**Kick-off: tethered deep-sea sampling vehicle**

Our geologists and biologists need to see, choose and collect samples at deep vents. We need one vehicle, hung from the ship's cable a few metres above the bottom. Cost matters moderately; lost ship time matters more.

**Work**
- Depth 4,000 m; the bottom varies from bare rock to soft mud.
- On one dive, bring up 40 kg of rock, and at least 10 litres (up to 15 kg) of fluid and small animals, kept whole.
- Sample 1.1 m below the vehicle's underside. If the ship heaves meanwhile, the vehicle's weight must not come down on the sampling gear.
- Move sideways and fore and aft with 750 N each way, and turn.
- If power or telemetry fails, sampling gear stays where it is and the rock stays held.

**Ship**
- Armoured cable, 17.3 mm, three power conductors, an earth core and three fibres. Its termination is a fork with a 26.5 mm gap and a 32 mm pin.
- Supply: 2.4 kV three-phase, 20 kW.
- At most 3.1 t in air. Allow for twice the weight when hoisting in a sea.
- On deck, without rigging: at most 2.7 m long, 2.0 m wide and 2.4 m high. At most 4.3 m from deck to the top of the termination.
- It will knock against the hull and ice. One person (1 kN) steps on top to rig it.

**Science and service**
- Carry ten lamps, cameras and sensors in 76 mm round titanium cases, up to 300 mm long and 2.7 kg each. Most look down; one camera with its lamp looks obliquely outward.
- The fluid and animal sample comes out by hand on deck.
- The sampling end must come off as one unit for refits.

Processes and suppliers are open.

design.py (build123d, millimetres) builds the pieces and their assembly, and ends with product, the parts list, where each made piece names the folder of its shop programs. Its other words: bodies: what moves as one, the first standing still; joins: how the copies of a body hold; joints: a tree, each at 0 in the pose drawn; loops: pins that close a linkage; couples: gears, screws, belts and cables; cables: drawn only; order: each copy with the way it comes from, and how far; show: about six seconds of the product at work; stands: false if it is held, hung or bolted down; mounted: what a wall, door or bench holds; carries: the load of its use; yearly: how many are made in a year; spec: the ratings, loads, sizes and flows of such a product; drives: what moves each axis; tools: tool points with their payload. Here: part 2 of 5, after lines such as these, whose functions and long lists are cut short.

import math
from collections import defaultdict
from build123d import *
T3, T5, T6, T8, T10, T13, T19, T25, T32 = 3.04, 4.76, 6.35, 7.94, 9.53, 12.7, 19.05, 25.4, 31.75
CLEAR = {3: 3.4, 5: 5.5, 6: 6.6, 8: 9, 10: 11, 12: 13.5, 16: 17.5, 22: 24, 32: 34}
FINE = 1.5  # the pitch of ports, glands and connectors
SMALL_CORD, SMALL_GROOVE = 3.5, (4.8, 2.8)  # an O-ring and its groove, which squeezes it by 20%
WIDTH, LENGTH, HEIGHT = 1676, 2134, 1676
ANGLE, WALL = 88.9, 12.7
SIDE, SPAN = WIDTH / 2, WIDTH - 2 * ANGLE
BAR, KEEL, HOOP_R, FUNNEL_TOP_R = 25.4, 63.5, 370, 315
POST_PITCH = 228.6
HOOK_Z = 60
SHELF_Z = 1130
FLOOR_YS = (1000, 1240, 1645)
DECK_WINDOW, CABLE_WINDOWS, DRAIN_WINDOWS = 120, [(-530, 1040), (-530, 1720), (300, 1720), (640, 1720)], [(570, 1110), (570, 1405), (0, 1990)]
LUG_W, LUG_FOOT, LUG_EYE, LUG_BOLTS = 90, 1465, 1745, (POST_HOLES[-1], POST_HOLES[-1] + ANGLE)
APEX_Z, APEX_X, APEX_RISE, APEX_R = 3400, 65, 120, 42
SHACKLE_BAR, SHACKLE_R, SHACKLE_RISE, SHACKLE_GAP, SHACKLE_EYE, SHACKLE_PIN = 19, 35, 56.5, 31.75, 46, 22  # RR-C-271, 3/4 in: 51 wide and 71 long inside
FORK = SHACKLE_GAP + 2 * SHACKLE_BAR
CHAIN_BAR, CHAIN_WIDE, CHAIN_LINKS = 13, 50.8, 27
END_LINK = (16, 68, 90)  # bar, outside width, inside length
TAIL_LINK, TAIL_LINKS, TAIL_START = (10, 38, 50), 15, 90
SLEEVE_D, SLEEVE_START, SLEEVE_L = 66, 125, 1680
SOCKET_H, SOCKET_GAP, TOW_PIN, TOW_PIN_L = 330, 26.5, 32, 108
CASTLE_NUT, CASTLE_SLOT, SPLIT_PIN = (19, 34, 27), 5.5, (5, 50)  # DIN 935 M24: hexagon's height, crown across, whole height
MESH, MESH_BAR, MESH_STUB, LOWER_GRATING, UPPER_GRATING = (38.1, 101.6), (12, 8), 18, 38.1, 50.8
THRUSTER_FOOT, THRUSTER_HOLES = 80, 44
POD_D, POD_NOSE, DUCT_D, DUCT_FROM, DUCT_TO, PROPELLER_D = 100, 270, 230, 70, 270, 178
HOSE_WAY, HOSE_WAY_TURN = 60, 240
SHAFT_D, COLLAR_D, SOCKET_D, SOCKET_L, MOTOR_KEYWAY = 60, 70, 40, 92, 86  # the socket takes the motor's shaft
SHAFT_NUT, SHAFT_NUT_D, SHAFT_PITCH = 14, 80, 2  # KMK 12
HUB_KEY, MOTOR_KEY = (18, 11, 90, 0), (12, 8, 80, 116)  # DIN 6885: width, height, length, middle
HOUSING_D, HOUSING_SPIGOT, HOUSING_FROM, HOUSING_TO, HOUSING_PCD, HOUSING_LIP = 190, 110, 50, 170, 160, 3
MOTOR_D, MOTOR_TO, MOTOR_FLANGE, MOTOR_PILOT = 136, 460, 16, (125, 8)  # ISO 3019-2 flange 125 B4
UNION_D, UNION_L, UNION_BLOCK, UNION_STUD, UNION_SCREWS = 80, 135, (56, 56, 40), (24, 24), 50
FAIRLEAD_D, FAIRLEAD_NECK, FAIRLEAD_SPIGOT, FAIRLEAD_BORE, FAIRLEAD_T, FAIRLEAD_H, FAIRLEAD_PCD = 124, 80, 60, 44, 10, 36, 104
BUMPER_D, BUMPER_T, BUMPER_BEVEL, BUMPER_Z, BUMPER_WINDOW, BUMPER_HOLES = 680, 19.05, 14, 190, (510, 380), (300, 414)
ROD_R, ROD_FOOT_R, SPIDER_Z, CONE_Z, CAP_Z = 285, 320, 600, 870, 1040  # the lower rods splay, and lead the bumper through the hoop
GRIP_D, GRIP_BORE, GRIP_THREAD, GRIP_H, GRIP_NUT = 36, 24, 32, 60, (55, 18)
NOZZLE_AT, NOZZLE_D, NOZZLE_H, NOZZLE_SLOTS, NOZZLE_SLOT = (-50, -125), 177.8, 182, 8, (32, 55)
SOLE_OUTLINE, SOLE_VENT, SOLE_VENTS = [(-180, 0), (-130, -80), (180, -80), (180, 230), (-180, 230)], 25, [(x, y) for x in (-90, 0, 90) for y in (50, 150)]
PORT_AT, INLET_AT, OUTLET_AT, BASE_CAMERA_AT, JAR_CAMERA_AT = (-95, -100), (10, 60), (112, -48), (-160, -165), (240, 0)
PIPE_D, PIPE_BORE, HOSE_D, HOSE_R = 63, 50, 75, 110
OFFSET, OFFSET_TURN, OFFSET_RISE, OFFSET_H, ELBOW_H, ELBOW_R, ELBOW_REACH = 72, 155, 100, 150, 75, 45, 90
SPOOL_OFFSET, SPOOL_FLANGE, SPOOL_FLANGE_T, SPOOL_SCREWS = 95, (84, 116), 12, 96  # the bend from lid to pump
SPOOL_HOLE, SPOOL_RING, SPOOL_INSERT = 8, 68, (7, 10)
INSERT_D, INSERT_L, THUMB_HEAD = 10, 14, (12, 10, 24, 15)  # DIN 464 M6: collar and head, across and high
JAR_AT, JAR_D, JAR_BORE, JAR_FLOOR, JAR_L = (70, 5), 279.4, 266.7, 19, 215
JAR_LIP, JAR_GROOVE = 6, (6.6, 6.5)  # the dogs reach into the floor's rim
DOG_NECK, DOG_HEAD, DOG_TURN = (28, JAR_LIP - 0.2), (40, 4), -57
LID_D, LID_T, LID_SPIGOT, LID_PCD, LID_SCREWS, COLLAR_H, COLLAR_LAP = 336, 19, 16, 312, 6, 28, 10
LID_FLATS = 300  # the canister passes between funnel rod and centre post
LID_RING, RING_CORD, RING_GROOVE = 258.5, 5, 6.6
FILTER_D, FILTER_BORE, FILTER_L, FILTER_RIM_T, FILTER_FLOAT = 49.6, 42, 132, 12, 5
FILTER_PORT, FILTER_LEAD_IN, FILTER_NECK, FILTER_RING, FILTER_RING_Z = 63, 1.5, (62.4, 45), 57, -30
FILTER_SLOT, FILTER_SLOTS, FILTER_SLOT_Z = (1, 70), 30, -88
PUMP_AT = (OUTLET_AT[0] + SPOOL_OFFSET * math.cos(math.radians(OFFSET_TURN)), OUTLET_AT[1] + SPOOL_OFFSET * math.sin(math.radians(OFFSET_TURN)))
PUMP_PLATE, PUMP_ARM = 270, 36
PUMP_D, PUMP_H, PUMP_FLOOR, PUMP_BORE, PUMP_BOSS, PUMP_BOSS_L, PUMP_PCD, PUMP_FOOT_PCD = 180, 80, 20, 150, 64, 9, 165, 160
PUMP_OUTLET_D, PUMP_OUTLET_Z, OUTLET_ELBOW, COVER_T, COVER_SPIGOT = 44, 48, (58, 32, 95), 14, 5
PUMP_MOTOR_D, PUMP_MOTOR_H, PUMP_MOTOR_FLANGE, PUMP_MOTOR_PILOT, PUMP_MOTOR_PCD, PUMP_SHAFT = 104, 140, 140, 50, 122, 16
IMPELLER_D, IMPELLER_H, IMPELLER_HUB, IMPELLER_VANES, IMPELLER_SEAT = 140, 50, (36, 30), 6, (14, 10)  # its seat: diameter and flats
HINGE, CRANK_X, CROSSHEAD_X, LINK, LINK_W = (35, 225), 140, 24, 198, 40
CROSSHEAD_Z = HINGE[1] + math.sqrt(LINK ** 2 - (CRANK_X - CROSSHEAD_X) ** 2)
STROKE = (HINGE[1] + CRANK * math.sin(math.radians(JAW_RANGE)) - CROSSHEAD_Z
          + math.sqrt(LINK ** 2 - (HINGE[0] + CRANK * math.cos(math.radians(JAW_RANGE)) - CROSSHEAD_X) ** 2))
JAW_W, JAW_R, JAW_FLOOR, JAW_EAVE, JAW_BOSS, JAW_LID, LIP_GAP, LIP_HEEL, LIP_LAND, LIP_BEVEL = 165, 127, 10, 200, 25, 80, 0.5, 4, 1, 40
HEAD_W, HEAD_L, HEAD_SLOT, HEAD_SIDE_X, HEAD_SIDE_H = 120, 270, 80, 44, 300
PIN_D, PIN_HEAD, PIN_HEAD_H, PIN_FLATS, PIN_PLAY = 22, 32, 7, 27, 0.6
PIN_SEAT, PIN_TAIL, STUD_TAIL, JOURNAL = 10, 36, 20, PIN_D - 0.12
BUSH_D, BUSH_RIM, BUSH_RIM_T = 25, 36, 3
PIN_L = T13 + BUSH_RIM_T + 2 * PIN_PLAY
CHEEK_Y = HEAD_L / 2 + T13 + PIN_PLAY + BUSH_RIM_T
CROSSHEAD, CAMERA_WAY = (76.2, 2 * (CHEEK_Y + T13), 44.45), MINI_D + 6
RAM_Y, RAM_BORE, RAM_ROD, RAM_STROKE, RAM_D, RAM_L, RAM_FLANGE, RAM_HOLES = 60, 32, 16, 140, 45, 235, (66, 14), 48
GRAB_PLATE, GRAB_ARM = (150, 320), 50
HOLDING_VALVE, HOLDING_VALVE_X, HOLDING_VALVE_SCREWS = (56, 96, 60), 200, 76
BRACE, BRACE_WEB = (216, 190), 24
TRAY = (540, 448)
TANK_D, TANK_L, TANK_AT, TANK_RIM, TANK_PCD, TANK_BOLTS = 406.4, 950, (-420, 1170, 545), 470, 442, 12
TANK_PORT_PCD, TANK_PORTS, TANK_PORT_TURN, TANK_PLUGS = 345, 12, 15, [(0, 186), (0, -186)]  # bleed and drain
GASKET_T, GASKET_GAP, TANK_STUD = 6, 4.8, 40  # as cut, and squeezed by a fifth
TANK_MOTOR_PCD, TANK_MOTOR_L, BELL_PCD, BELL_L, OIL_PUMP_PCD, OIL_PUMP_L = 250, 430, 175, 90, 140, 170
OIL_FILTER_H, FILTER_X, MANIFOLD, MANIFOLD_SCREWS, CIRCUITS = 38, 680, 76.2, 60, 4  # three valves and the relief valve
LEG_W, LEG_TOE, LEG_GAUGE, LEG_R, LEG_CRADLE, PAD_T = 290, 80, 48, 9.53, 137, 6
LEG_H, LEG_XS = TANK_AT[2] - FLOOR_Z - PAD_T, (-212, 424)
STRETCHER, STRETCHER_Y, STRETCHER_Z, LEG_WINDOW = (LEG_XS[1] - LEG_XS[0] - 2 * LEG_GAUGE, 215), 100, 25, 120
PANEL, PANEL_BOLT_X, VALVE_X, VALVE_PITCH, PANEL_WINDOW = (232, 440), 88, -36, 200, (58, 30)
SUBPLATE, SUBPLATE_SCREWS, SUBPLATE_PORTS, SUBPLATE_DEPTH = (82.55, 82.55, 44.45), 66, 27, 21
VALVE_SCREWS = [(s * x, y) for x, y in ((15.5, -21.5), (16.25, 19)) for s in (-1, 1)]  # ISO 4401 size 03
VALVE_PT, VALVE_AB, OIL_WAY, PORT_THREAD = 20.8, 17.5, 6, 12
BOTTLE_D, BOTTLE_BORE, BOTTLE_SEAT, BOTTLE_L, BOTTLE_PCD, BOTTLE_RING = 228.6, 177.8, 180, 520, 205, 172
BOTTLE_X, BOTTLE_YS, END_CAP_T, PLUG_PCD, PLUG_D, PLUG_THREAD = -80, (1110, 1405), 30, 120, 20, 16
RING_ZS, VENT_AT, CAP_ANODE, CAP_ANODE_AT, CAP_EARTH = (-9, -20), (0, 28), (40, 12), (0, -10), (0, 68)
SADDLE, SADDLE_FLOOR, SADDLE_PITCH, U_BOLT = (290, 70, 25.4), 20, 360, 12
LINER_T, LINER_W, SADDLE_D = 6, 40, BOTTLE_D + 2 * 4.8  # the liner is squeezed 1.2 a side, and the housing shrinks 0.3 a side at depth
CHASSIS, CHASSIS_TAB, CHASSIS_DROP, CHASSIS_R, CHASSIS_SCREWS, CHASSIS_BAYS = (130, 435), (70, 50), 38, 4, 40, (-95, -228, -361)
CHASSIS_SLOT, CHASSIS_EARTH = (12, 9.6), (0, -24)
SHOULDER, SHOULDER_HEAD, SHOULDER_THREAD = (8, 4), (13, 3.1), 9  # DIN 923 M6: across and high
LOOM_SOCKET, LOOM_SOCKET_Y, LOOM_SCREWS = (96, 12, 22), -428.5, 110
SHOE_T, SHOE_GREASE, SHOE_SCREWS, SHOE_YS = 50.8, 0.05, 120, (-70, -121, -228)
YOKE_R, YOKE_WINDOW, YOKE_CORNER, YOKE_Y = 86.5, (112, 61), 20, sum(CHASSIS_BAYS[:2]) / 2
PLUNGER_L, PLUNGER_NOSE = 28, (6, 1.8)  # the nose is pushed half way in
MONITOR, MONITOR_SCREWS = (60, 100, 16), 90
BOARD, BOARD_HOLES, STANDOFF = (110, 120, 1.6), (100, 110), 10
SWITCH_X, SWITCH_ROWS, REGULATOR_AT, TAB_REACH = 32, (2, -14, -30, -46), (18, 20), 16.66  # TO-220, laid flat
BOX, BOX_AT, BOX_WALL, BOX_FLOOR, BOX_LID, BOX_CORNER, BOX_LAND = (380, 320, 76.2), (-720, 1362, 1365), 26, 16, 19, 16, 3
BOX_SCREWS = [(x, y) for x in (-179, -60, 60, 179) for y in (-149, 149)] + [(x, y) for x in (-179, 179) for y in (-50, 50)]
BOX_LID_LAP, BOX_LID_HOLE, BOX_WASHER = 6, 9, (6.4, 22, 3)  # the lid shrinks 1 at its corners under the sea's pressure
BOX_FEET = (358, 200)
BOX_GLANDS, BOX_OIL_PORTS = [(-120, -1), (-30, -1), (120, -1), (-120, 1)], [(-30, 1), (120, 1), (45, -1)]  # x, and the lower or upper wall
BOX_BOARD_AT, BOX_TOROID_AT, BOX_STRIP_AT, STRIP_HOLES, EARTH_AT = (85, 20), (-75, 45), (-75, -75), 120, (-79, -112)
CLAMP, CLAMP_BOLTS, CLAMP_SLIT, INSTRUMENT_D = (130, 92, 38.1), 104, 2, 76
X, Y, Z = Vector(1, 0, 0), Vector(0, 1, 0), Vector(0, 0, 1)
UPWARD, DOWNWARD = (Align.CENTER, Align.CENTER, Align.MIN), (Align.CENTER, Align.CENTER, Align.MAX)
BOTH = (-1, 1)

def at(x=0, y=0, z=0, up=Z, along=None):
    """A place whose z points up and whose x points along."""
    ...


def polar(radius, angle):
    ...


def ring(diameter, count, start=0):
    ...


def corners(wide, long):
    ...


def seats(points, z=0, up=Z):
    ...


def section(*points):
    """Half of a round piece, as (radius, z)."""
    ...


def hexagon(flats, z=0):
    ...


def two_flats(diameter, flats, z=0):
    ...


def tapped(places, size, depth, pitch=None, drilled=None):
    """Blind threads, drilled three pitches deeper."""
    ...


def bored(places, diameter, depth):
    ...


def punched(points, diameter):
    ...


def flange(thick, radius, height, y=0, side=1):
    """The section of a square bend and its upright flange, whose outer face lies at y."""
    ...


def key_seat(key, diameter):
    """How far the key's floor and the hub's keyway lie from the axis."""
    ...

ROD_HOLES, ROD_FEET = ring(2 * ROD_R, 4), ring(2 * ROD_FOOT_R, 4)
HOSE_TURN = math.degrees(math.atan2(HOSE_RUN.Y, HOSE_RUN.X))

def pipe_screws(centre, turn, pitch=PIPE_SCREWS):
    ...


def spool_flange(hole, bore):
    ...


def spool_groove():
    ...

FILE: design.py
def make_sampler_foot():
    with BuildPart() as part:
        Cylinder(BAR / 2, NOZZLE_H - T5, align=DOWNWARD)
    return part.part


def make_sampler_sole():  # level with the nozzle's rim, it bears the tool on mud, and its vents let it lift off
    with BuildPart() as part:
        with BuildSketch() as plate:
            Polygon(*SOLE_OUTLINE, align=None)
            fillet(plate.vertices().group_by(Axis.X)[0] + plate.vertices().group_by(Axis.X)[-1], 30)
            punched([NOZZLE_AT], NOZZLE_D + 0.3)
            punched(SOLE_VENTS, SOLE_VENT)
        extrude(amount=T5)
    return part.part


def ring_groove(z, bottom, top, wide=RING_GROOVE):
    return [(top, z - wide / 2), (bottom, z - wide / 2), (bottom, z + wide / 2), (top, z + wide / 2)]


def make_jar_floor():
    (wide, deep), rim, spigot, top = JAR_GROOVE, JAR_D / 2, JAR_BORE / 2 - 0.1, JAR_FLOOR + 5
    with BuildPart() as part:
        revolve(section((0, 0), (rim - 1, 0), (rim, 1), *ring_groove(JAR_LIP + wide / 2, rim - deep, rim, wide), (rim, JAR_FLOOR), (spigot, JAR_FLOOR),
                        (spigot, top - 1), (spigot - 1, top), (0, top)))
    return part.part


DOG_H = DOG_NECK[1] + DOG_HEAD[1]


def turned_jar_dog():
    neck, head = DOG_NECK[0] / 2, DOG_HEAD[0] / 2
    with BuildPart() as part:
        revolve(section((0, 0), (neck - 0.5, 0), (neck, 0.5), (neck, DOG_NECK[1]), (head - 0.5, DOG_NECK[1]), (head, DOG_NECK[1] + 0.5),
                        (head, DOG_H - 0.5), (head - 0.5, DOG_H), (0, DOG_H)))
    return part.part


def make_jar_dog():  # its neck is lower than the floor's lip, so that it clamps
    with BuildPart() as part:
        add(turned_jar_dog())
        Hole(CLEAR[6] / 2)
    return part.part


def make_jar():
    with BuildPart() as part:
        with BuildSketch():
            Circle(JAR_D / 2)
            Circle(JAR_BORE / 2, mode=Mode.SUBTRACT)
        extrude(amount=JAR_L)
    return part.part


def make_jar_collar():
    bore, lap, rim = JAR_BORE / 2, JAR_D / 2 + 0.1, LID_D / 2
    with BuildPart() as part:
        revolve(section((lap, 1), (lap + 1, 0), (rim - 1, 0), (rim, 1), (rim, COLLAR_H - 1), (rim - 1, COLLAR_H), (bore + 1, COLLAR_H), (bore, COLLAR_H - 2),
                        (bore, COLLAR_LAP), (lap, COLLAR_LAP)))
        Box(2 * LID_D, LID_FLATS, 4 * COLLAR_H, mode=Mode.INTERSECT)
        tapped(seats(ring(LID_PCD, LID_SCREWS), COLLAR_H), INSERT_D, INSERT_L + 2)
    return part.part


LID_INLET, LID_OUTLET = [(x - JAR_AT[0], y - JAR_AT[1]) for x, y in (INLET_AT, OUTLET_AT)]
LID_JACKS = ring(LID_PCD, 2, 180 / LID_SCREWS)  # two of the thumb screws, turned in here, push the lid out of its seal


def make_jar_lid():
    spigot, rim, port = JAR_BORE / 2 - 0.1, LID_D / 2, FILTER_PORT / 2
    with BuildPart() as part:
        revolve(section((0, -LID_SPIGOT), (spigot - 1, -LID_SPIGOT), (spigot, 1 - LID_SPIGOT), *ring_groove(-LID_SPIGOT / 2, LID_RING / 2, spigot),
                        (spigot, 0), (rim, 0), (rim, LID_T - 2), (rim - 2, LID_T), (0, LID_T)))
        Box(2 * LID_D, LID_FLATS, 4 * LID_T, mode=Mode.INTERSECT)
        bored([at(*LID_INLET, LID_T)], PIPE_BORE, LID_T + LID_SPIGOT)
        bored([at(*LID_OUTLET, LID_T)], FILTER_PORT, LID_T + LID_SPIGOT)
        with Locations((*LID_OUTLET, LID_T)):
            Cone(port, port + FILTER_LEAD_IN, FILTER_LEAD_IN / math.tan(math.radians(30)), align=DOWNWARD, mode=Mode.SUBTRACT)
        bored(seats(ring(LID_PCD, LID_SCREWS), LID_T), CLEAR[6], LID_T)
        tapped(seats(pipe_screws(LID_INLET, HOSE_TURN), LID_T), 6, 18)
        tapped(seats(LID_JACKS, LID_T), INSERT_D, INSERT_L + 2)
    return part.part


def make_filter_tube():  # a slotted screen, as open as the pipe; its neck slides in the lid, and takes up what the stack is out
    tube, neck, (wide, deep) = FILTER_D / 2, FILTER_NECK[0] / 2, SMALL_GROOVE
    with BuildPart() as part:
        revolve(section((0, -FILTER_L), (tube - 1, -FILTER_L), (tube, 1 - FILTER_L), (tube, tube - neck - FILTER_NECK[1]), (neck, -FILTER_NECK[1]),
                        *ring_groove(FILTER_RING_Z, FILTER_PORT / 2 - deep, neck, wide), (neck, 0), (0, 0)))
        extrude(spool_flange(SPOOL_INSERT[0], FILTER_BORE), -FILTER_RIM_T)
        extrude(spool_groove(), -deep, mode=Mode.SUBTRACT)
        bored([at()], FILTER_BORE, FILTER_L - 6)
        with Locations((0, 0, FILTER_SLOT_Z)), PolarLocations(FILTER_BORE / 2, FILTER_SLOTS, 180 / FILTER_SLOTS):
            Box(12, *FILTER_SLOT, mode=Mode.SUBTRACT)
    return part.part


def spider_arms(wide):
    for turn in (0, 90):
        SlotCenterToCenter(2 * ROD_R, wide, rotation=turn)
    Circle(ROD_R + BAR / 2 + 1.5, mode=Mode.INTERSECT)  # no ledge to catch under the hoop
    punched(ROD_HOLES, CLEAR[12])


PUMP_FEET = ring(PUMP_FOOT_PCD, 4, OFFSET_TURN + 45)


def make_pump_spider():
    with BuildPart() as part:
        with BuildSketch():
            spider_arms(PUMP_ARM)
            with Locations(PUMP_AT):
                Circle(PUMP_PLATE / 2)
                Circle(PUMP_BOSS / 2 + 0.3, mode=Mode.SUBTRACT)
                punched(PUMP_FEET, CLEAR[6])
            punched(pipe_screws(PUMP_AT, OFFSET_TURN, SPOOL_SCREWS), 6)
            punched([JAR_CAMERA_AT], CLEAR[16])
        extrude(amount=T10)
    return part.part


def make_pump_casing():
    eye, bore, boss, rim = PIPE_BORE / 2, PUMP_BORE / 2, PUMP_BOSS / 2, PUMP_D / 2
    with BuildPart() as part:
        revolve(section((eye, 1 - PUMP_BOSS_L), (eye + 1, -PUMP_BOSS_L), (boss - 1, -PUMP_BOSS_L), (boss, 1 - PUMP_BOSS_L), (boss, 0), (rim - 2, 0), (rim, 2),
                        (rim, PUMP_H), (bore + 0.5, PUMP_H), (bore, PUMP_H - 0.5), (bore, PUMP_FLOOR), (eye, PUMP_FLOOR)))
        bored([at(rim, 0, PUMP_OUTLET_Z, X)], PUMP_OUTLET_D, rim - bore + 5)
        tapped(seats(ring(PUMP_PCD, 6, 30), PUMP_H), 6, 14)
        tapped(seats(PUMP_FEET, 0, -Z), 6, 13)
    return part.part


def make_pump_cover():
    pilot, spigot, rim = PUMP_MOTOR_PILOT / 2, PUMP_BORE / 2 - 0.1, PUMP_D / 2
    with BuildPart() as part:
        revolve(section((pilot, -COVER_SPIGOT), (spigot - 0.5, -COVER_SPIGOT), (spigot, 0.5 - COVER_SPIGOT), (spigot, 0), (rim, 0), (rim, COVER_T - 2),
                        (rim - 2, COVER_T), (pilot + 0.5, COVER_T), (pilot, COVER_T - 0.5)))
        bored(seats(ring(PUMP_PCD, 6, 30), COVER_T), CLEAR[6], COVER_T)
        tapped(seats(ring(PUMP_MOTOR_PCD, 4, 45), COVER_T), 6, 12)
    return part.part


def make_impeller():  # radial vanes pump either way
    hub, hub_h = IMPELLER_HUB
    with BuildPart() as part:
        Cylinder(IMPELLER_D / 2, 5, align=DOWNWARD)
        Cylinder(hub / 2, hub_h, align=DOWNWARD)
        with BuildSketch():
            with PolarLocations((IMPELLER_D / 2 + PIPE_BORE / 2) / 2 - 1, IMPELLER_VANES, 180 / IMPELLER_VANES):
                SlotOverall((IMPELLER_D - PIPE_BORE) / 2, 5)
        extrude(amount=-IMPELLER_H)
        extrude(two_flats(*[size + 0.3 for size in IMPELLER_SEAT]), -hub_h, mode=Mode.SUBTRACT)
    return part.part


# ---------------------------------------------------------------- Grab

def make_grab_spider():
    with BuildPart() as part:
        with BuildSketch():
            RectangleRounded(*GRAB_PLATE, 20)
            spider_arms(GRAB_ARM)
            with Locations((0, -RAM_Y), (0, RAM_Y)):
                Circle(RAM_ROD / 2 + 8.2, mode=Mode.SUBTRACT)
                punched(corners(RAM_HOLES, RAM_HOLES), 8)
            with Locations((HOLDING_VALVE_X, 0)):
                RectangleRounded(*[size + 8 for size in HOLDING_VALVE[:2]], 10)
                punched(ring(HOLDING_VALVE_SCREWS, 2, 90), 6)
            punched([(0, 0)], CLEAR[16])
        extrude(amount=T10)
    return part.part


def make_head_end():
    foot, slot = HINGE[1] - JAW_BOSS, STROKE + CROSSHEAD[2] + 24
    with BuildPart() as part:
        with BuildSketch() as plate:
            with Locations((0, foot)):
                Rectangle(HEAD_W, SPIDER_Z - foot, align=(Align.CENTER, Align.MIN))
            fillet(plate.vertices().group_by(Axis.Y)[0], JAW_BOSS)
            with Locations((0, CROSSHEAD_Z + STROKE / 2)):
                RectangleRounded(HEAD_SLOT, slot, 8, mode=Mode.SUBTRACT)
            punched([(s * HINGE[0], HINGE[1]) for s in BOTH], 16)
        extrude(amount=T13)
    return part.part


def make_head_side():
    with BuildPart() as part:
        with BuildSketch():
            Rectangle(HEAD_L, HEAD_SIDE_H, align=(Align.CENTER, Align.MAX))
        extrude(amount=T10)
    return part.part


def make_head_brace():
    wide, high = BRACE
    with BuildSketch() as windows:
        Rectangle(wide - 2 * BRACE_WEB, high - 2 * BRACE_WEB)
        for s in BOTH:
            Rectangle(2 * wide, BRACE_WEB, rotation=s * math.degrees(math.atan2(high, wide)), mode=Mode.SUBTRACT)
        fillet(windows.vertices(), 6)
    with BuildPart() as part:
        with BuildSketch():
            Rectangle(wide, high)
            add(windows.sketch, mode=Mode.SUBTRACT)
        extrude(amount=T6)
    return part.part


CROSSHEAD_SEATS = [at(x * CROSSHEAD_X, y * CROSSHEAD[1] / 2, 0, Y * y) for x in BOTH for y in BOTH]


def make_crosshead():
    with BuildPart() as part:
        Box(*CROSSHEAD)
        bored(seats([(0, s * RAM_Y) for s in BOTH], CROSSHEAD[2] / 2), 12.5, CROSSHEAD[2])
        bored([at(z=CROSSHEAD[2] / 2)], CAMERA_WAY, CROSSHEAD[2])  # the camera hangs from the spider, and looks down through it between the jaws
        tapped(CROSSHEAD_SEATS, 16, PIN_TAIL + 3)
        bored(CROSSHEAD_SEATS, 16.5, PIN_SEAT + 3)
    return part.part


def make_jaw_cheek():
    top, nose = HINGE[1] + JAW_BOSS, HINGE[0] - JAW_BOSS
    with BuildPart() as part:
        with BuildSketch() as plate:
            Polygon((LIP_GAP, JAW_FLOOR), (JAW_W, JAW_FLOOR), (JAW_W, top), (nose, top), (nose, JAW_EAVE), (LIP_GAP, JAW_EAVE - 15), align=None)
            fillet(plate.vertices().group_by(Axis.Y)[0].sort_by(Axis.X)[-1], JAW_R)
            fillet(plate.vertices().group_by(Axis.Y)[-1], JAW_BOSS)
            punched([HINGE], BUSH_D)
            punched([(CRANK_X, HINGE[1])], PIN_D)
        extrude(amount=T13)
    return part.part


def make_jaw_shell():
    with BuildPart() as part:
        extrude(flange(T8, JAW_R - T8, JAW_EAVE - JAW_FLOOR), CHEEK_Y, both=True)
    return part.part


def make_jaw_lip():
    wide, edge, slope = JAW_W - JAW_R - LIP_GAP, LIP_HEEL + LIP_LAND, math.tan(math.radians(LIP_BEVEL))
    with BuildPart() as part:
        with BuildSketch(Plane.XZ):
            Polygon((LIP_HEEL / slope, 0), (wide, 0), (wide, T13), ((T13 - edge) / slope, T13), (0, edge), (0, LIP_HEEL), align=None)
        extrude(amount=CHEEK_Y, both=True)
    return part.part


def make_jaw_lid():
    with BuildPart() as part:
        with BuildSketch():
            Rectangle(JAW_LID, 2 * CHEEK_Y)
            with GridLocations(1, 60, 1, 5):
                Circle(6, mode=Mode.SUBTRACT)  # vents
        extrude(amount=T8)
    return part.part


def make_jaw_link():
    with BuildPart() as part:
        with BuildSketch():
            SlotCenterToCenter(LINK, LINK_W)
            punched(ring(LINK, 2), BUSH_D)
        extrude(amount=T13)
    return part.part


def make_pivot_bush():
    bore, seat, rim = PIN_D / 2, BUSH_D / 2 + 0.03, BUSH_RIM / 2
    with BuildPart() as part:
        revolve(section((bore, -BUSH_RIM_T), (rim, -BUSH_RIM_T), (rim, 0), (seat, 0), (seat, T13 - 0.5), (seat - 0.5, T13), (bore + 0.5, T13), (bore, T13 - 0.5)))
    return part.part


def make_pivot_pin():  # its shoulder is drawn up hard, and takes the bending
    seat, journal, head, top = 8 - 0.015, JOURNAL / 2, PIN_HEAD / 2, PIN_L + PIN_HEAD_H
    with BuildPart() as part:
        revolve(section((0, -PIN_TAIL), (seat - 1, -PIN_TAIL), (seat, 1 - PIN_TAIL), (seat, 0), (journal - 0.3, 0), (journal, 0.3), (journal, PIN_L), (head, PIN_L),
                        (head, top - 0.5), (head - 0.5, top), (0, top)))
        with Locations(*[(s * (PIN_FLATS + head) / 2, 0, top) for s in BOTH]):
            Box(head, PIN_HEAD, PIN_HEAD_H - 2, align=DOWNWARD, mode=Mode.SUBTRACT)
    return part.part


def make_crank_stud():  # welded in from behind and ground flush, as it swings over the head's end plate
    journal, top = JOURNAL / 2, PIN_L + STUD_TAIL
    with BuildPart() as part:
        revolve(section((0, -T13), (journal - 3, -T13), (journal, 3 - T13), (journal, PIN_L - 0.5), (journal - 0.5, PIN_L), (4.8, PIN_L), (4.8, PIN_L + 3.15),
                        (6, PIN_L + 3.15), (6, top - 1), (5, top), (0, top)))
    return part.part


def make_grab_tray():
    with BuildPart() as part:
        with BuildSketch():
            RectangleRounded(*TRAY, 40)
            Circle(BUMPER_D / 2 - BUMPER_BEVEL - 1, mode=Mode.INTERSECT)
            RectangleRounded(*BUMPER_WINDOW, 20, mode=Mode.SUBTRACT)
            punched(corners(*BUMPER_HOLES), CLEAR[8])
        extrude(amount=T6)
    return part.part


# ---------------------------------------------------------------- Hydraulics

TANK_RING = ring(TANK_PORT_PCD, TANK_PORTS, TANK_PORT_TURN)
TANK_RETURNS, (TANK_FEED, TANK_BREATHER, TANK_LEAD) = TANK_RING[3:10:2], [TANK_RING[k] for k in (8, 10, 11)]


def make_tank_shell():
    with BuildPart() as part:
        with BuildSketch(Plane.YZ):
            Circle(TANK_D / 2)
            Circle(TANK_D / 2 - T6, mode=Mode.SUBTRACT)
        extrude(amount=TANK_L)
    return part.part


def make_tank_end():
    with BuildPart() as part:
        Cylinder(TANK_D / 2, T10, align=UPWARD)
    return part.part


def tank_ring(thick, bore, hole):
    with BuildPart() as part:
        with BuildSketch():
            Circle(TANK_RIM / 2)
            Circle(bore / 2, mode=Mode.SUBTRACT)
            punched(ring(TANK_PCD, TANK_BOLTS), hole)
        extrude(amount=thick)
    return part.part


def make_tank_flange():
    return tank_ring(T10, TANK_D - 2 * T6, 8)


def make_tank_gasket():  # it hangs on the studs that guide the lid, and is thick enough to take up the welded flange's warp
    return tank_ring(GASKET_T, TANK_D - 2 * T6, CLEAR[8])


def make_tank_lid():
    with BuildPart() as part:
        with BuildSketch():
            Circle(TANK_RIM / 2)
            punched(ring(TANK_PCD, TANK_BOLTS), CLEAR[8])
            punched(ring(TANK_MOTOR_PCD, 4), CLEAR[12])
            punched([*TANK_RETURNS, TANK_FEED, TANK_BREATHER, *TANK_PLUGS], 14)
            punched([TANK_LEAD], PLUG_D)
        extrude(amount=T13)
    return part.part


def make_tank_leg():
    with BuildPart() as part:
        with BuildSketch():
            with Locations((0, -LEG_R - T6)):
                Rectangle(LEG_W, LEG_H - LEG_CRADLE - LEG_R - T6, align=(Align.CENTER, Align.MAX))
            punched([(0, -LEG_H)], TANK_D)
            punched([(0, -125)], LEG_WINDOW)
        extrude(amount=T6)
        extrude(flange(T6, LEG_R, LEG_TOE), LEG_W / 2, both=True)
        bored([at(s * (FLOOR_YS[1] - FLOOR_YS[0]) / 2, 0, LEG_GAUGE, Y) for s in BOTH], CLEAR[16], T6)
    return part.part


def make_tank_stretcher():  # two of them make a box of the legs
    with BuildPart() as part:
        with BuildSketch():
            Rectangle(*STRETCHER)
            punched(ring(STRETCHER[0] / 2, 2), LEG_WINDOW)
        extrude(amount=T6)
    return part.part


def make_tank_pad():
    with BuildPart() as part:
        with BuildSketch():
            RectangleRounded(60, 70, 6)
            punched([(0, 0)], CLEAR[16])
        extrude(amount=PAD_T)
    return part.part


def make_valve_panel():
    with BuildPart() as part:
        with BuildSketch():
            RectangleRounded(*PANEL, 10)
            punched([(PANEL_BOLT_X, s * POST_PITCH / 2) for s in BOTH], CLEAR[12])
            with Locations(*[(VALVE_X, s * VALVE_PITCH / 2) for s in BOTH]):
                SlotOverall(*PANEL_WINDOW, mode=Mode.SUBTRACT)
                punched(ring(SUBPLATE_SCREWS, 2, 90), CLEAR[6])
        extrude(amount=T6)
    return part.part


MANIFOLD_PORTS = [at(x, y, T32 / 2, Vector(x, y).normalized(), Z) for x, y in ring(MANIFOLD, 6)[:CIRCUITS]]


def make_manifold():  # fed through the middle of its underside
    with BuildPart() as part:
        extrude(Rot(Z=30) * hexagon(MANIFOLD), T32)
        bored([at(up=-Z)], 16, T32 / 2 + OIL_WAY)
        bored(MANIFOLD_PORTS, OIL_WAY, MANIFOLD / 2)
        tapped(MANIFOLD_PORTS, 14, PORT_THREAD)
        bored(seats(ring(MANIFOLD_SCREWS, 2, 90), T32), CLEAR[8], T32)
    return part.part


SUPPLY_PORTS = seats(ring(SUBPLATE_PORTS, 2), 0, -Z)
WORK_PORTS = [at(-SUBPLATE[0] / 2, s * SUBPLATE_PORTS / 2, SUBPLATE[2] - SUBPLATE_DEPTH, -X) for s in BOTH]


def make_subplate():  # P and T come in from behind, A and B leave at the side
    wide, _, high = SUBPLATE
    with BuildPart() as part:
        Box(*SUBPLATE, align=UPWARD)
        bored(seats(ring(VALVE_PT, 2), high), OIL_WAY, high - PORT_THREAD - 2)
        bored(seats(ring(VALVE_AB, 2, 90), high), OIL_WAY, SUBPLATE_DEPTH + OIL_WAY)
        bored(WORK_PORTS, 10, wide / 2 + 3)
        tapped(SUPPLY_PORTS + WORK_PORTS, 14, PORT_THREAD)
        tapped(seats(VALVE_SCREWS, high), 5, 10)
        tapped(seats(ring(SUBPLATE_SCREWS, 2, 90), 0, -Z), 6, 12)
    return part.part


# ---------------------------------------------------------------- Housings and boards

def make_bottle():
    bore, seat, end = BOTTLE_BORE / 2, BOTTLE_SEAT / 2, BOTTLE_L / 2
    half = [(bore, end - END_CAP_T - 3), (seat, end - END_CAP_T - 2), (seat, end - 3), (seat + 1, end), (BOTTLE_D / 2, end)]
    with BuildPart() as part:
        revolve(section(*half, *[(r, -z) for r, z in reversed(half)]))
        tapped(seats(ring(BOTTLE_PCD, 6, 30), end) + seats(ring(BOTTLE_PCD, 6, 30), -end, -Z), 6, 17)
    return part.part


CHASSIS_SCREW_Z = CHASSIS_TAB[1] - 16


def make_end_cap():
    spigot, rim = BOTTLE_SEAT / 2 - 0.04, BOTTLE_D / 2 - 1
    with BuildPart() as part:
        revolve(section((0, -END_CAP_T), (spigot - 1, -END_CAP_T), (spigot, 2 - END_CAP_T), *ring_groove(RING_ZS[1], BOTTLE_RING / 2, spigot),
                        *ring_groove(RING_ZS[0], BOTTLE_RING / 2, spigot), (spigot, 0), (rim, 0), (rim, END_CAP_T - 2), (rim - 2, END_CAP_T), (0, END_CAP_T)))
        bored(seats(ring(BOTTLE_PCD, 6, 30), END_CAP_T), CLEAR[6], END_CAP_T)
        tapped(seats(ring(PLUG_PCD, 6), END_CAP_T), PLUG_D, PLUG_THREAD + 3, FINE, 2 * END_CAP_T)
        tapped([at(*CAP_ANODE_AT, END_CAP_T)], 6, 15)
        tapped([at(*VENT_AT, END_CAP_T)], 14, PORT_THREAD + 1, FINE, 2 * END_CAP_T)
        tapped(seats([(s * CHASSIS_SCREWS / 2, CHASSIS_SCREW_Z - CHASSIS_DROP) for s in BOTH], -END_CAP_T, -Z), 6, 12)
        tapped([at(*CAP_EARTH, -END_CAP_T, -Z)], 5, 10)
    return part.part


def make_bottle_saddle():
    wide, high, thick = SADDLE
    with BuildPart() as part:
        with BuildSketch():
            Rectangle(wide, high, align=(Align.CENTER, Align.MIN))
            punched([(0, SADDLE_FLOOR + BOTTLE_D / 2)], SADDLE_D)
        extrude(amount=thick)
        bored([at(s * (SADDLE_D + U_BOLT) / 2, high, thick / 2, Y) for s in BOTH], CLEAR[12], high)
    return part.part


SHOE_HOLES, YOKE_HOLES = [[(x, y) for y in ys for x, _ in ring(SHOE_SCREWS, 2)] for ys in (SHOE_YS, [YOKE_Y])]
MONITOR_HOLES = [(0, CHASSIS_BAYS[2] + y) for _, y in ring(MONITOR_SCREWS, 2, 90)]


def make_chassis():  # it floats on two shoulder screws in the cap
    (wide, long), tab, bend = CHASSIS, CHASSIS_TAB[0] / 2, CHASSIS_R + T3
    half = [(wide / 2, -long), (wide / 2, -32), (tab, -20), (tab, -bend)]
    with BuildPart() as part:
        with BuildSketch():
            Polygon(*half, *[(-x, y) for x, y in reversed(half)], align=None)
            with Locations(*[(0, y) for y in CHASSIS_BAYS]):
                punched(corners(*BOARD_HOLES), 3)
            punched([(x, LOOM_SOCKET_Y) for x, _ in ring(LOOM_SCREWS, 2)], 3)
            punched(MONITOR_HOLES, 3)
            punched(SHOE_HOLES + YOKE_HOLES, CLEAR[3])
            punched([CHASSIS_EARTH], CLEAR[5])
        extrude(amount=T3)
        extrude(flange(T3, CHASSIS_R, CHASSIS_TAB[1]), tab, both=True)
        with BuildSketch(Plane.XZ), Locations(*[(s * CHASSIS_SCREWS / 2, CHASSIS_SCREW_Z) for s in BOTH]):
            SlotOverall(*CHASSIS_SLOT, rotation=90)
        extrude(amount=T3, mode=Mode.SUBTRACT)
    return part.part


def make_heat_shoe():  # it carries the chassis, and leads its heat through a film of grease to the wall and the sea
    with BuildPart() as part:
        with BuildSketch():
            Circle(BOTTLE_BORE / 2 - SHOE_GREASE)
            with Locations((0, -CHASSIS_DROP)):
                Rectangle(CHASSIS[0], BOTTLE_BORE, align=(Align.CENTER, Align.MAX), mode=Mode.INTERSECT)
        extrude(amount=SHOE_T / 2, both=True)
        tapped([at(x, -CHASSIS_DROP, 0, Y) for x, _ in ring(SHOE_SCREWS, 2)], 3, 7)
    return part.part


def make_chassis_yoke():  # its spring plunger bears on the top of the bore, and presses the shoes onto the bottom
    foot = T3 - CHASSIS_DROP
    with BuildPart() as part:
        with BuildSketch():
            Circle(YOKE_R)
            with Locations((0, foot)):
                Rectangle(CHASSIS[0], BOTTLE_BORE, align=(Align.CENTER, Align.MIN), mode=Mode.INTERSECT)
            RectangleRounded(YOKE_WINDOW[0], 2 * YOKE_WINDOW[1], YOKE_CORNER, mode=Mode.SUBTRACT)
        extrude(amount=T19 / 2, both=True)
        bored([at(y=YOKE_R, up=Y)], 12, YOKE_R - YOKE_WINDOW[1])
        tapped([at(x, foot, 0, -Y) for x, _ in YOKE_HOLES], 3, 7)
    return part.part


def bare_board(tabs=()):
    with BuildPart() as part:
        with BuildSketch():
            Rectangle(*BOARD[:2])
            punched(corners(*BOARD_HOLES), 3.2)
            for tab in tabs:
                punched([tab], 3.5)
        extrude(amount=BOARD[2])
    return part.part


def make_controller_board():
    return bare_board([(s * (SWITCH_X - TAB_REACH), y) for s in BOTH for y in SWITCH_ROWS] + [(REGULATOR_AT[0], REGULATOR_AT[1] + TAB_REACH)])


def make_fuse_board():
    return bare_board()


BOX_POCKET = (BOX[0] - 2 * BOX_WALL, BOX[1] - 2 * BOX_WALL)

BOX_GLAND_SEATS, (BOX_FEED, *BOX_PLUGS) = [[at(x, wall * BOX[1] / 2, (BOX[2] + BOX_FLOOR) / 2, Y * wall) for x, wall in ports] for ports in (BOX_GLANDS, BOX_OIL_PORTS)]
BOX_BOARD_HOLES = [(BOX_BOARD_AT[0] + x, BOX_BOARD_AT[1] + y) for x, y in corners(*BOARD_HOLES)]
BOX_STRIP_HOLES = [(BOX_STRIP_AT[0] + x, BOX_STRIP_AT[1] + y) for x, y in ring(STRIP_HOLES, 2)]


def box_rim(out):
    """The pocket's outline, so far out on the rim."""
    with BuildSketch() as rim:
        RectangleRounded(BOX_POCKET[0] + 2 * out, BOX_POCKET[1] + 2 * out, BOX_CORNER + out)
    return rim.sketch


def make_junction_box():
    with BuildPart() as part:
        Box(*BOX, align=UPWARD)
        extrude(Pos(Z=BOX_FLOOR) * box_rim(0), BOX[2], mode=Mode.SUBTRACT)
        extrude(Pos(Z=BOX[2]) * (box_rim(BOX_LAND + SMALL_GROOVE[0]) - box_rim(BOX_LAND)), -SMALL_GROOVE[1], mode=Mode.SUBTRACT)
        tapped(seats(BOX_SCREWS, BOX[2]), 6, 15)
        tapped(seats(corners(*BOX_FEET), 0, -Z), 8, 18)
        tapped(BOX_GLAND_SEATS, PLUG_D, 11, FINE, BOX_WALL)
        tapped([BOX_FEED, *BOX_PLUGS], 14, PORT_THREAD + 1, FINE, BOX_WALL)
        tapped(seats(BOX_BOARD_HOLES + BOX_STRIP_HOLES, BOX_FLOOR), 3, 8)
        tapped(seats([BOX_TOROID_AT, EARTH_AT], BOX_FLOOR), 5, 10)
    return part.part


def make_box_lid():
    with BuildPart() as part:
        with BuildSketch():
            RectangleRounded(*[size + 2 * BOX_LID_LAP for size in BOX[:2]], 10)
            punched(BOX_SCREWS, BOX_LID_HOLE)
        extrude(amount=BOX_LID)
    return part.part


def make_instrument_clamp():
    wide, deep, high = CLAMP
    with BuildPart() as part:
        with BuildSketch():
            RectangleRounded(wide, deep, 4)
            Circle(INSTRUMENT_D / 2, mode=Mode.SUBTRACT)
            Rectangle(wide, CLAMP_SLIT, align=(Align.MIN, Align.CENTER), mode=Mode.SUBTRACT)
        extrude(amount=high / 2, both=True)
        bored([at(s * CLAMP_BOLTS / 2, deep / 2, 0, Y) for s in BOTH], CLEAR[8], deep)
    return part.part


# ---------------------------------------------------------------- Standard parts

FLATS = {5: 8, 8: 13, 10: 16, 12: 18, 16: 24, 22: 32, 24: 36}
BOLT_HEAD = {8: 5.3, 10: 6.4, 12: 7.5, 16: 10, 22: 14}
CAP_HEAD = {3: (5.5, 2.5), 5: (8.5, 4), 6: (10, 5), 8: (13, 6), 10: (16, 8), 12: (18, 10)}
BUTTON_HEAD = {8: (14, 4.4, 5), 10: (17.5, 5.5, 6)}
LOCK_NUT = {5: (4.7, 6.2), 8: (6.8, 9.2), 10: (8.4, 11.4), 12: (10.8, 14.4), 16: (14.8, 19.6)}
WASHER, LARGE_WASHER = {6: (6.4, 12, 1.6), 24: (25, 44, 4)}, {8: (8.4, 24, 2), 12: (13, 37, 3)}


def make_bolt(size, length):
    with BuildPart() as part:
        extrude(hexagon(FLATS[size]), BOLT_HEAD[size])
        Cylinder(size / 2, length, align=DOWNWARD)
    return part.part


def make_screw(size, length):
    head, key = CAP_HEAD[size]
    with BuildPart() as part:
        Cylinder(head / 2, size, align=UPWARD)
        Cylinder(size / 2, length, align=DOWNWARD)
        extrude(hexagon(key, size), -0.55 * size, mode=Mode.SUBTRACT)
    return part.part


def make_button_screw(size, length):
    head, high, key = BUTTON_HEAD[size]
    with BuildPart() as part:
        revolve(section((0, -length), (size / 2, -length), (size / 2, 0), (head / 2, 0), (head / 2, 0.15 * high), (0.4 * head, 0.6 * high), (0.26 * head, high), (0, high)))
        extrude(hexagon(key, high), -0.55 * high, mode=Mode.SUBTRACT)
    return part.part


def make_thumb_screw(length):
    collar, neck, head, high = THUMB_HEAD
    with BuildPart() as part:
        revolve(section((0, -length), (3, -length), (3, 0), (collar / 2, 0), (collar / 2, neck), (head / 2, neck), (head / 2, high), (0, high)))
    return part.part


def make_heat_set_insert():
    with BuildPart() as part:
        Cylinder(SPOOL_INSERT[0] / 2, SPOOL_INSERT[1], align=DOWNWARD)
        Hole(3)
    return part.part


def make_shoulder_screw():
    (shoulder, long), (head, high) = SHOULDER, SHOULDER_HEAD
    with BuildPart() as part:
        revolve(section((0, -SHOULDER_THREAD), (3, -SHOULDER_THREAD), (3, 0), (shoulder / 2, 0), (shoulder / 2, long), (head / 2, long), (head / 2, long + high), (0, long + high)))
        with Locations((0, 0, long + high)):
            Box(head, 1.6, high / 2, align=DOWNWARD, mode=Mode.SUBTRACT)
    return part.part


def make_spring_plunger():  # with its nose as the bore holds it
    nose, out = PLUNGER_NOSE
    with BuildPart() as part:
        Cylinder(6, PLUNGER_L, align=DOWNWARD)
        with Locations((0, 0, out - nose / 2)):
            Sphere(nose / 2)
        extrude(hexagon(6, -PLUNGER_L), 5, mode=Mode.SUBTRACT)
    return part.part


def make_plain_nut(size, flats, high):
    with BuildPart() as part:
        extrude(hexagon(flats), high)
        Hole(size / 2)
    return part.part


def make_nut(size):
    body, high = LOCK_NUT[size]
    with BuildPart() as part:
        extrude(hexagon(FLATS[size]), body)
        Cylinder(0.45 * FLATS[size], high, align=UPWARD)
        Hole(size / 2)
    return part.part


def make_stud(size, length):
    with BuildPart() as part:
        Cylinder(size / 2, length, align=DOWNWARD)
    return part.part


def make_set_screw(size, length):
    with BuildPart() as part:
        Cylinder(size / 2, length, align=DOWNWARD)
        extrude(hexagon(size / 2), -size / 2, mode=Mode.SUBTRACT)
    return part.part


def make_ring(bore, outside, high):
    with BuildPart() as part:
        Cylinder(outside / 2, high, align=UPWARD)
        Hole(bore / 2)
    return part.part


def make_o_ring(bore, cord=RING_CORD):
    with BuildPart() as part:
        Torus((bore + cord) / 2, cord / 2)
    return part.part


def make_box_seal():  # the oil presses it against the groove's outer wall
    path = box_rim(BOX_LAND + SMALL_GROOVE[0] - SMALL_CORD / 2).wire()
    with BuildPart() as part:
        with BuildSketch(Plane(path @ 0, z_dir=path % 0)):
            Circle(SMALL_CORD / 2)
        sweep(path=path)
    return part.part


def make_grommet():
    bore, seat, rim, lip = DECK_WINDOW / 2 - 7, DECK_WINDOW / 2, DECK_WINDOW / 2 + 7, 3
    with BuildPart() as part:
        revolve(section((bore, 0), (bore + lip, -lip), (rim, -lip), (rim, 0), (seat, 0), (seat, T10), (rim, T10), (rim, T10 + lip), (bore + lip, T10 + lip), (bore, T10)))
    return part.part


def make_key(key):
    with BuildPart() as part:
        with BuildSketch():
            SlotOverall(key[2], key[0])
        extrude(amount=key[1])
    return part.part


def make_shaft_nut():
    bore, face, rim = SHAFT_D / 2, COLLAR_D / 2 + 1, SHAFT_NUT_D / 2
    with BuildPart() as part:
        revolve(section((bore, 0), (face, 0), (rim, 2), (rim, SHAFT_NUT), (bore, SHAFT_NUT)))
        with PolarLocations(rim, 4):
            Box(6, 7, SHAFT_NUT, align=UPWARD, mode=Mode.SUBTRACT)
    return part.part


def make_standoff():
    with BuildPart() as part:
        extrude(hexagon(5.5), STANDOFF)
        Cylinder(1.5, 6, align=DOWNWARD)
        bored([at(z=STANDOFF)], 3, 7)
    return part.part


def fitting(size, thread, flats, body, high, bore=None):
    with BuildPart() as part:
        extrude(hexagon(flats), 6)
        Cylinder(body / 2, high, align=UPWARD)
        Cylinder(size / 2, thread, align=DOWNWARD)
        if bore:
            Hole(bore / 2)
    return part.part


ADAPTOR_H, NIPPLE_L, PLUG_H, GLAND_H = 24, 34, 45, 25
BONDED_SEAL, TOOTHED_WASHER = (12.7, 19, 1.5), {5: (5.3, 10, 0.6), 8: (8.4, 15, 0.8)}


def make_adaptor():  # M14 x 1.5 to dash-4 flare
    return fitting(14, PORT_THREAD - 2, 19, 13, ADAPTOR_H, 5)


def make_through_adaptor():
    with BuildPart() as part:
        add(make_adaptor())
        Cylinder(5.5, NIPPLE_L, align=DOWNWARD)
        Hole(2.5)
    return part.part


def make_port_plug():
    with BuildPart() as part:
        Cylinder(9.5, 5, align=UPWARD)
        Cylinder(7, PORT_THREAD - 2, align=DOWNWARD)
        extrude(hexagon(6, 5), -7, mode=Mode.SUBTRACT)
    return part.part


PLUG_SHELLS = {"Bulkhead plug": 16, "Link plug": 19, "Motor plug": 21, "Fibre plug": 24, "Power plug": 26}  # each kind fits only its own socket


def make_plug(name):  # its contacts are moulded in, and an O-ring seals its shoulder
    return fitting(PLUG_D, PLUG_THREAD - 4, 27, PLUG_SHELLS[name], PLUG_H)


def make_gland():  # as its cable fills it
    return fitting(PLUG_D, 8, 24, 23, GLAND_H)


# ---------------------------------------------------------------- Roof and rigging

def grating(fields, thick, stubs=True):
    cells = []
    with BuildSketch() as panel:
        for first, last, front, back in fields:
            rows, middle = round((back - front) / MESH[1]), Pos((first + last) * MESH[0] / 2, (front + back) / 2)
            with Locations(middle):
                Rectangle((last - first) * MESH[0], back - front)
            cell = Wire.make_rect(MESH[0] - MESH_BAR[0], (back - front) / rows - MESH_BAR[1])
            cells += [middle * place * cell for place in GridLocations(MESH[0], (back - front) / rows, last - first, rows).local_locations]
        if stubs:  # the front edge is sawn through the cells
            first, last, front, _ = fields[0]
            with Locations(*[(bar * MESH[0], front) for bar in range(first + 1, last)]):
                Rectangle(MESH_BAR[0], MESH_STUB, align=(Align.CENTER, Align.MAX))
    with BuildPart() as part:
        extrude(Face(panel.face().outer_wire(), cells), thick, Z, clean=False)
    return part.part


def make_edge_hook():
    high = ANGLE + LOWER_GRATING
    with BuildPart() as part:
        with BuildSketch(Plane.YZ):
            Polygon((WALL, 0), (0, 0), (0, high), (25, high), (25, high + 3), (-3, high + 3), (-3, -3), (WALL, -3), align=None)
        extrude(amount=10, both=True)
    return part.part


def make_strap():
    hook = HEIGHT / 2 - HOOK_Z - (CLEAR[12] - 10) / 2
    with BuildPart() as part:
        Box(2 * hook + 24, 50, 2, align=UPWARD)
        for s in BOTH:  # wire hooks
            with Locations((s * hook, 0)):
                Cylinder(5, WALL + 5, align=DOWNWARD)
            with Locations(at(s * (hook + 6), 0, -WALL - 5.5, -X * s)):
                Cylinder(5.2, 32, align=UPWARD)
        with Locations((190, 0)):
            Box(190, 64, 26, align=UPWARD)  # ratchet
        with Locations(Location((190, 0, 26), (90, 0, 0))):
            Cylinder(20, 72)
    return part.part


def make_shackle():
    ear = (SHACKLE_GAP + SHACKLE_BAR) / 2
    flare = math.degrees(math.asin(SHACKLE_R / math.hypot(ear, SHACKLE_RISE)) - math.atan2(ear, SHACKLE_RISE))
    across, up = polar(SHACKLE_R, -flare)
    with BuildPart() as part:
        with BuildLine(Plane.YZ) as bow:
            Line((-ear, 0), (-across, SHACKLE_RISE + up))
            ThreePointArc((-across, SHACKLE_RISE + up), (0, SHACKLE_RISE + SHACKLE_R), (across, SHACKLE_RISE + up))
            Line((across, SHACKLE_RISE + up), (ear, 0))
        with BuildSketch(Plane(bow.line @ 0, z_dir=bow.line % 0)):
            Circle(SHACKLE_BAR / 2 - 0.05)
        sweep()
        with Locations(at(y=-ear, up=Y), at(y=ear, up=Y)):
            Cylinder(SHACKLE_EYE / 2, SHACKLE_BAR)
        bored([at(y=s * (ear + 1.5 * SHACKLE_BAR), up=Y * s) for s in BOTH], SHACKLE_EYE - 4, SHACKLE_BAR)
        with Locations(at(up=Y)):
            Hole(SHACKLE_PIN / 2 + 0.25)
    return part.part


SHACKLE_BOLT, SHACKLE_NUT = 100, 18


def make_shackle_nut():
    return make_plain_nut(SHACKLE_PIN, FLATS[SHACKLE_PIN], SHACKLE_NUT)


def chain_link(bar, wide, inside):
    with BuildPart() as link:
        with BuildSketch(Plane.XZ, mode=Mode.PRIVATE) as middle:
            SlotOverall(inside + bar, wide - bar, rotation=90)
        path = middle.sketch.wire()
        with BuildSketch(Plane(path @ 0, z_dir=path % 0)):
            Circle(bar / 2)
        sweep(path=path)
    return link.part


def chain(links):
    """Links along Z; z = 0 is the inside of the first."""
    shapes, z = {link: chain_link(*link) for link in set(links)}, 0
    placed = []
    for k, link in enumerate(links):
        placed.append(Location((0, 0, z + link[2] / 2), 90 * (k % 2)) * shapes[link])
        z += link[2] + 1
    with BuildPart() as part:
        add(placed)
    return part.part


def bridle_line(side, end):
    """The lower and upper shackle and the foot of the chain between them, and the chain's length inside its end links."""
    eye, apex = Vector(side * (SIDE - ANGLE / 2), LENGTH / 2 + end * (LENGTH + T25) / 2, LUG_EYE), Vector(side * APEX_X, LENGTH / 2, APEX_Z)
    pull = Vector(apex.X - eye.X, 0, apex.Z - eye.Z).normalized()
    eye, apex = eye + pull * 0.99, apex - pull * 0.99  # the pins bear on their holes
    low, high = eye + pull * SHACKLE_RISE, apex - pull * SHACKLE_RISE
    way, seat, out = (high - low).normalized(), SHACKLE_R - SHACKLE_BAR / 2, Y.cross(pull)
    return at(*eye, pull, out), at(*apex, -pull, -out), at(*(low + way * seat), way, out * side), (high - low).length - 2 * seat


def make_bridle_chain():
    pitch = (bridle_line(1, 1)[3] - 2 * END_LINK[2] - CHAIN_LINKS - 1) / CHAIN_LINKS
    return chain([END_LINK, *[(CHAIN_BAR, CHAIN_WIDE, pitch)] * CHAIN_LINKS, END_LINK])


def make_chain_tail():
    return chain([TAIL_LINK] * TAIL_LINKS)


TAIL_X = (SLEEVE_D + TAIL_LINK[1]) / 2


def make_cable_tie():
    with BuildPart() as part:
        with BuildSketch():
            for grow, mode in ((1.5, Mode.ADD), (0, Mode.SUBTRACT)):
                big, small = SLEEVE_D / 2 + grow, TAIL_LINK[1] / 2 + grow
                touch = math.degrees(math.acos((big - small) / TAIL_X))
                (x0, y0), (x1, y1) = polar(big, touch), polar(small, touch)
                with BuildLine():
                    ThreePointArc((x0, y0), (-big, 0), (x0, -y0))
                    Line((x0, -y0), (TAIL_X + x1, -y1))
                    ThreePointArc((TAIL_X + x1, -y1), (TAIL_X + small, 0), (TAIL_X + x1, y1))
                    Line((TAIL_X + x1, y1), (x0, y0))
                make_face(mode=mode)
        extrude(amount=5, both=True)
    return part.part


ARMOUR_EARTH = at(0, 46, 90, Y, Z)


def make_tow_socket():
    with BuildPart() as part:
        revolve(section((0, 70), (42, 70), (42, 110), (22, SOCKET_H - 80), (14, SOCKET_H), (0, SOCKET_H)))
        with BuildSketch(Plane.XZ):
            Circle(35)
            Rectangle(70, 75, align=(Align.CENTER, Align.MIN))
        extrude(amount=FORK / 2, both=True)
        Box(90, SOCKET_GAP, 110, mode=Mode.SUBTRACT)
        with Locations(at(up=Y)):
            Hole(TOW_PIN / 2 + 0.25)
        with Locations(ARMOUR_EARTH):
            Cylinder(10, 10, align=DOWNWARD)
        bored([ARMOUR_EARTH], 8, 12)
    return part.part


TOW_NUT_Z = FORK + WASHER[24][2]
SPLIT_PIN_Z = TOW_NUT_Z + CASTLE_NUT[0] + SPLIT_PIN[0] / 2 + 1


def make_tow_pin():  # its washer is drawn against the shoulder, so the fork isn't squeezed
    with BuildPart() as part:
        extrude(hexagon(46), 12)
        Cylinder(TOW_PIN / 2, FORK, align=DOWNWARD)
        Cylinder(12, TOW_PIN_L, align=DOWNWARD)
        with Locations(at(z=-SPLIT_PIN_Z, up=Y)):
            Hole(SPLIT_PIN[0] / 2)
    return part.part


def make_castle_nut():
    body, crown, high = CASTLE_NUT
    with BuildPart() as part:
        extrude(hexagon(FLATS[24]), body)
        Cylinder(crown / 2, high, align=UPWARD)
        Hole(12)
        with Locations((0, 0, body)), PolarLocations(crown / 2, 6, 90):
            Box(crown, CASTLE_SLOT, high, align=UPWARD, mode=Mode.SUBTRACT)
    return part.part


def make_split_pin():  # as set, with its legs bent apart; z = 0 is the bolt's axis
    wire, crown = 0.92 * SPLIT_PIN[0], CASTLE_NUT[1] / 2
    with BuildPart() as part:
        Cylinder(wire / 2, 2 * crown + 2)
        with Locations(at(z=crown + wire, up=Y)):
            Cylinder(wire, 0.9 * wire)
            Hole(wire / 2)
        with Locations((0, 0, -crown)):
            Box(2 * (SPLIT_PIN[1] - 2 * crown), wire + 0.2, wire / 2, align=DOWNWARD)
    return part.part


# ---------------------------------------------------------------- Drives

def make_thruster():
    pod, duct, tip = POD_D / 2, DUCT_D / 2, PROPELLER_D / 2 + 3
    with BuildPart() as part:
        with BuildSketch() as half:
            Polygon((-POD_NOSE, 0), (-POD_NOSE, 14), (50 - POD_NOSE, pod), (DUCT_FROM + 5, pod), (DUCT_FROM + 45, 26), (DUCT_FROM + 45, 8.1),
                    (DUCT_FROM - 20, 8.1), (DUCT_FROM - 20, 0), align=None)
            Polygon((DUCT_FROM, duct - 12), (DUCT_FROM + 45, tip), (DUCT_TO - 50, tip), (DUCT_TO, tip + 7), (DUCT_TO, tip + 13), (DUCT_FROM + 70, duct), (DUCT_FROM, duct), align=None)
            fillet([v for v in half.vertices() if abs(v.X - DUCT_FROM) < 0.1], 5)
        revolve(axis=Axis.X)
        with Locations(*[Location((DUCT_FROM + 22, 0, 0), (45 + 90 * k, 0, 0)) for k in range(4)]), Locations((0, 0, 30)):
            Box(28, 6, duct - 36, align=UPWARD)  # struts
        with Locations((0, 0, -THRUSTER_FOOT)):
            Box(70, 70, THRUSTER_FOOT - 30, align=UPWARD)
        bored(seats(corners(THRUSTER_HOLES, THRUSTER_HOLES), -THRUSTER_FOOT, -Z), 8, 20)
    return part.part


def make_propeller():
    hub = DUCT_FROM + 47
    with BuildPart() as blade:
        with BuildSketch(Plane.YZ):
            Polygon((-12, 14), (12, 14), (34, 62), (26, PROPELLER_D / 2 - 4), (-26, PROPELLER_D / 2 - 4), (-34, 62), align=None)
        extrude(amount=2, both=True)
    with BuildPart() as part:
        with BuildSketch():
            Polygon((DUCT_FROM - 19, 0), (DUCT_FROM - 19, 8), (hub, 8), (hub, 25), (hub + 65, 25), (hub + 100, 6), (hub + 100, 0), align=None)
        revolve(axis=Axis.X)
        with Locations(*[Location((hub + 35, 0, 0), (90 * k, 0, 28)) for k in range(4)]):
            add(blade.part)
    return part.part


MOTOR_PORTS = [(0, -MOTOR_D / 2 - 22, HOUSING_TO + z) for z in (75, 105)]
DRAIN_PORT, MOTOR_JOURNAL = (0, -MOTOR_D / 2 - 10, HOUSING_TO + 35), (at(z=HOUSING_TO + 40), 27, 50)  # between its own bearings: place, radius, length


def make_reel_motor():  # an O-ring seals its pilot; its case is open to the bearing housing, and drains to the tank's compensator
    pilot, nose, body, back = MOTOR_PILOT[0] / 2 - 0.03, HOUSING_TO - MOTOR_PILOT[1], MOTOR_D / 2, HOUSING_TO + MOTOR_FLANGE
    with BuildPart() as part:
        revolve(section((0, nose), (pilot, nose), (pilot, HOUSING_TO), (HOUSING_D / 2, HOUSING_TO), (HOUSING_D / 2, back), (body, back),
                        (body, MOTOR_TO - 8), (body - 8, MOTOR_TO), (0, MOTOR_TO)))
        with Locations((0, MOTOR_PORTS[0][1] + 18, (MOTOR_PORTS[0][2] + MOTOR_PORTS[1][2]) / 2)):
            Box(56, 36, 70)  # counterbalance block
        with Locations(at(*DRAIN_PORT, -Y)):
            Cylinder(9, 14, align=DOWNWARD)
        bored([at(z=nose, up=-Z)], SOCKET_D + 0.06, SOCKET_L + 1)
        with Locations(MOTOR_JOURNAL[0]):
            Cylinder(*[size + 0.1 for size in MOTOR_JOURNAL[1:]], mode=Mode.SUBTRACT)
        bored(seats(ring(HOUSING_PCD, 4, 45), back), CLEAR[12], MOTOR_FLANGE)
    return part.part


def make_reel_motor_output():  # with its key
    wide, high, long, middle = MOTOR_KEY
    with BuildPart() as part:
        with Locations((0, 0, HOUSING_TO - MOTOR_PILOT[1])):
            Cylinder(SOCKET_D / 2 - 0.015, 2 * SOCKET_L - 4)
        with Locations(MOTOR_JOURNAL[0]):
            Cylinder(*MOTOR_JOURNAL[1:])
        with BuildSketch(Plane((key_seat(MOTOR_KEY, SOCKET_D)[0], 0, middle), Z, X)):
            SlotOverall(long, wide)
        extrude(amount=high)
    return part.part


# Union and slip ring: z runs outward from the shaft's end. The rotor's ports lie in the open, and face the way through the reel's flange
ROTOR = Rot(Z=180 - HOSE_WAY_TURN)
ROTOR_OIL = [ROTOR * at(UNION_BLOCK[0] / 2, s * 14, 14, X) for s in BOTH]
ROTOR_LEADS = {"grab": [ROTOR * at(UNION_BLOCK[0] / 2 + 14, 0, 32, X)], "suction": [ROTOR * at(UNION_BLOCK[0] / 2 + 14, s * 12, 20, X) for s in BOTH]}
STATOR_PORTS = {tool: [at(0, UNION_D / 2 + 14, UNION_L - 15 - 23 * k, Y) for k in range(count)] for tool, count in (("grab", 4), ("suction", 3))}  # signals first, compensator last


def make_union(tool):
    with BuildPart() as part:
        with Locations((0, 0, UNION_L)):
            Cylinder(UNION_D / 2, UNION_L - UNION_BLOCK[2] - 1, align=DOWNWARD)
        with Locations(*STATOR_PORTS[tool]):
            Cylinder(9, 18, align=DOWNWARD)
        bored([at(up=-Z)], 40.1, UNION_L - 19)
        bored(seats(ring(UNION_SCREWS, 2, 90), UNION_L), 6, 14)
    return part.part


def make_union_rotor(tool):  # its square takes a spanner, and is screwed home before the lines go on
    with BuildPart() as part:
        with Locations(ROTOR):
            Box(*UNION_BLOCK, align=UPWARD)
        Cylinder(20, UNION_L - 20, align=UPWARD)
        Cylinder(UNION_STUD[0] / 2, UNION_STUD[1], align=DOWNWARD)
        with Locations(*ROTOR_LEADS[tool]):
            Cylinder(7.5, 14, align=DOWNWARD)
        if tool == "grab":
            bored(ROTOR_OIL, 14, PORT_THREAD)
    return part.part


BUFFER_H = SHELF_Z - T10 - CAP_Z


def make_buffer():
    with BuildPart() as part:
        revolve(section((35, 0), (75, 0), (75, -25), (62, -BUFFER_H), (35, -BUFFER_H)))
        bored(seats(ring(FAIRLEAD_PCD, 4, 45)), 8, 20)
    return part.part


def make_umbilical_grip():  # it passes the fairlead, so the umbilical is changed whole
    with BuildPart() as part:
        revolve(section((0, -GRIP_THREAD), (GRIP_D / 2, -GRIP_THREAD), (GRIP_D / 2, 0), (21, 0), (21, 20), (19, GRIP_H), (0, GRIP_H)))
        bored([at(z=-GRIP_THREAD, up=-Z)], GRIP_BORE, GRIP_THREAD)  # the lines leave through its stud
    return part.part
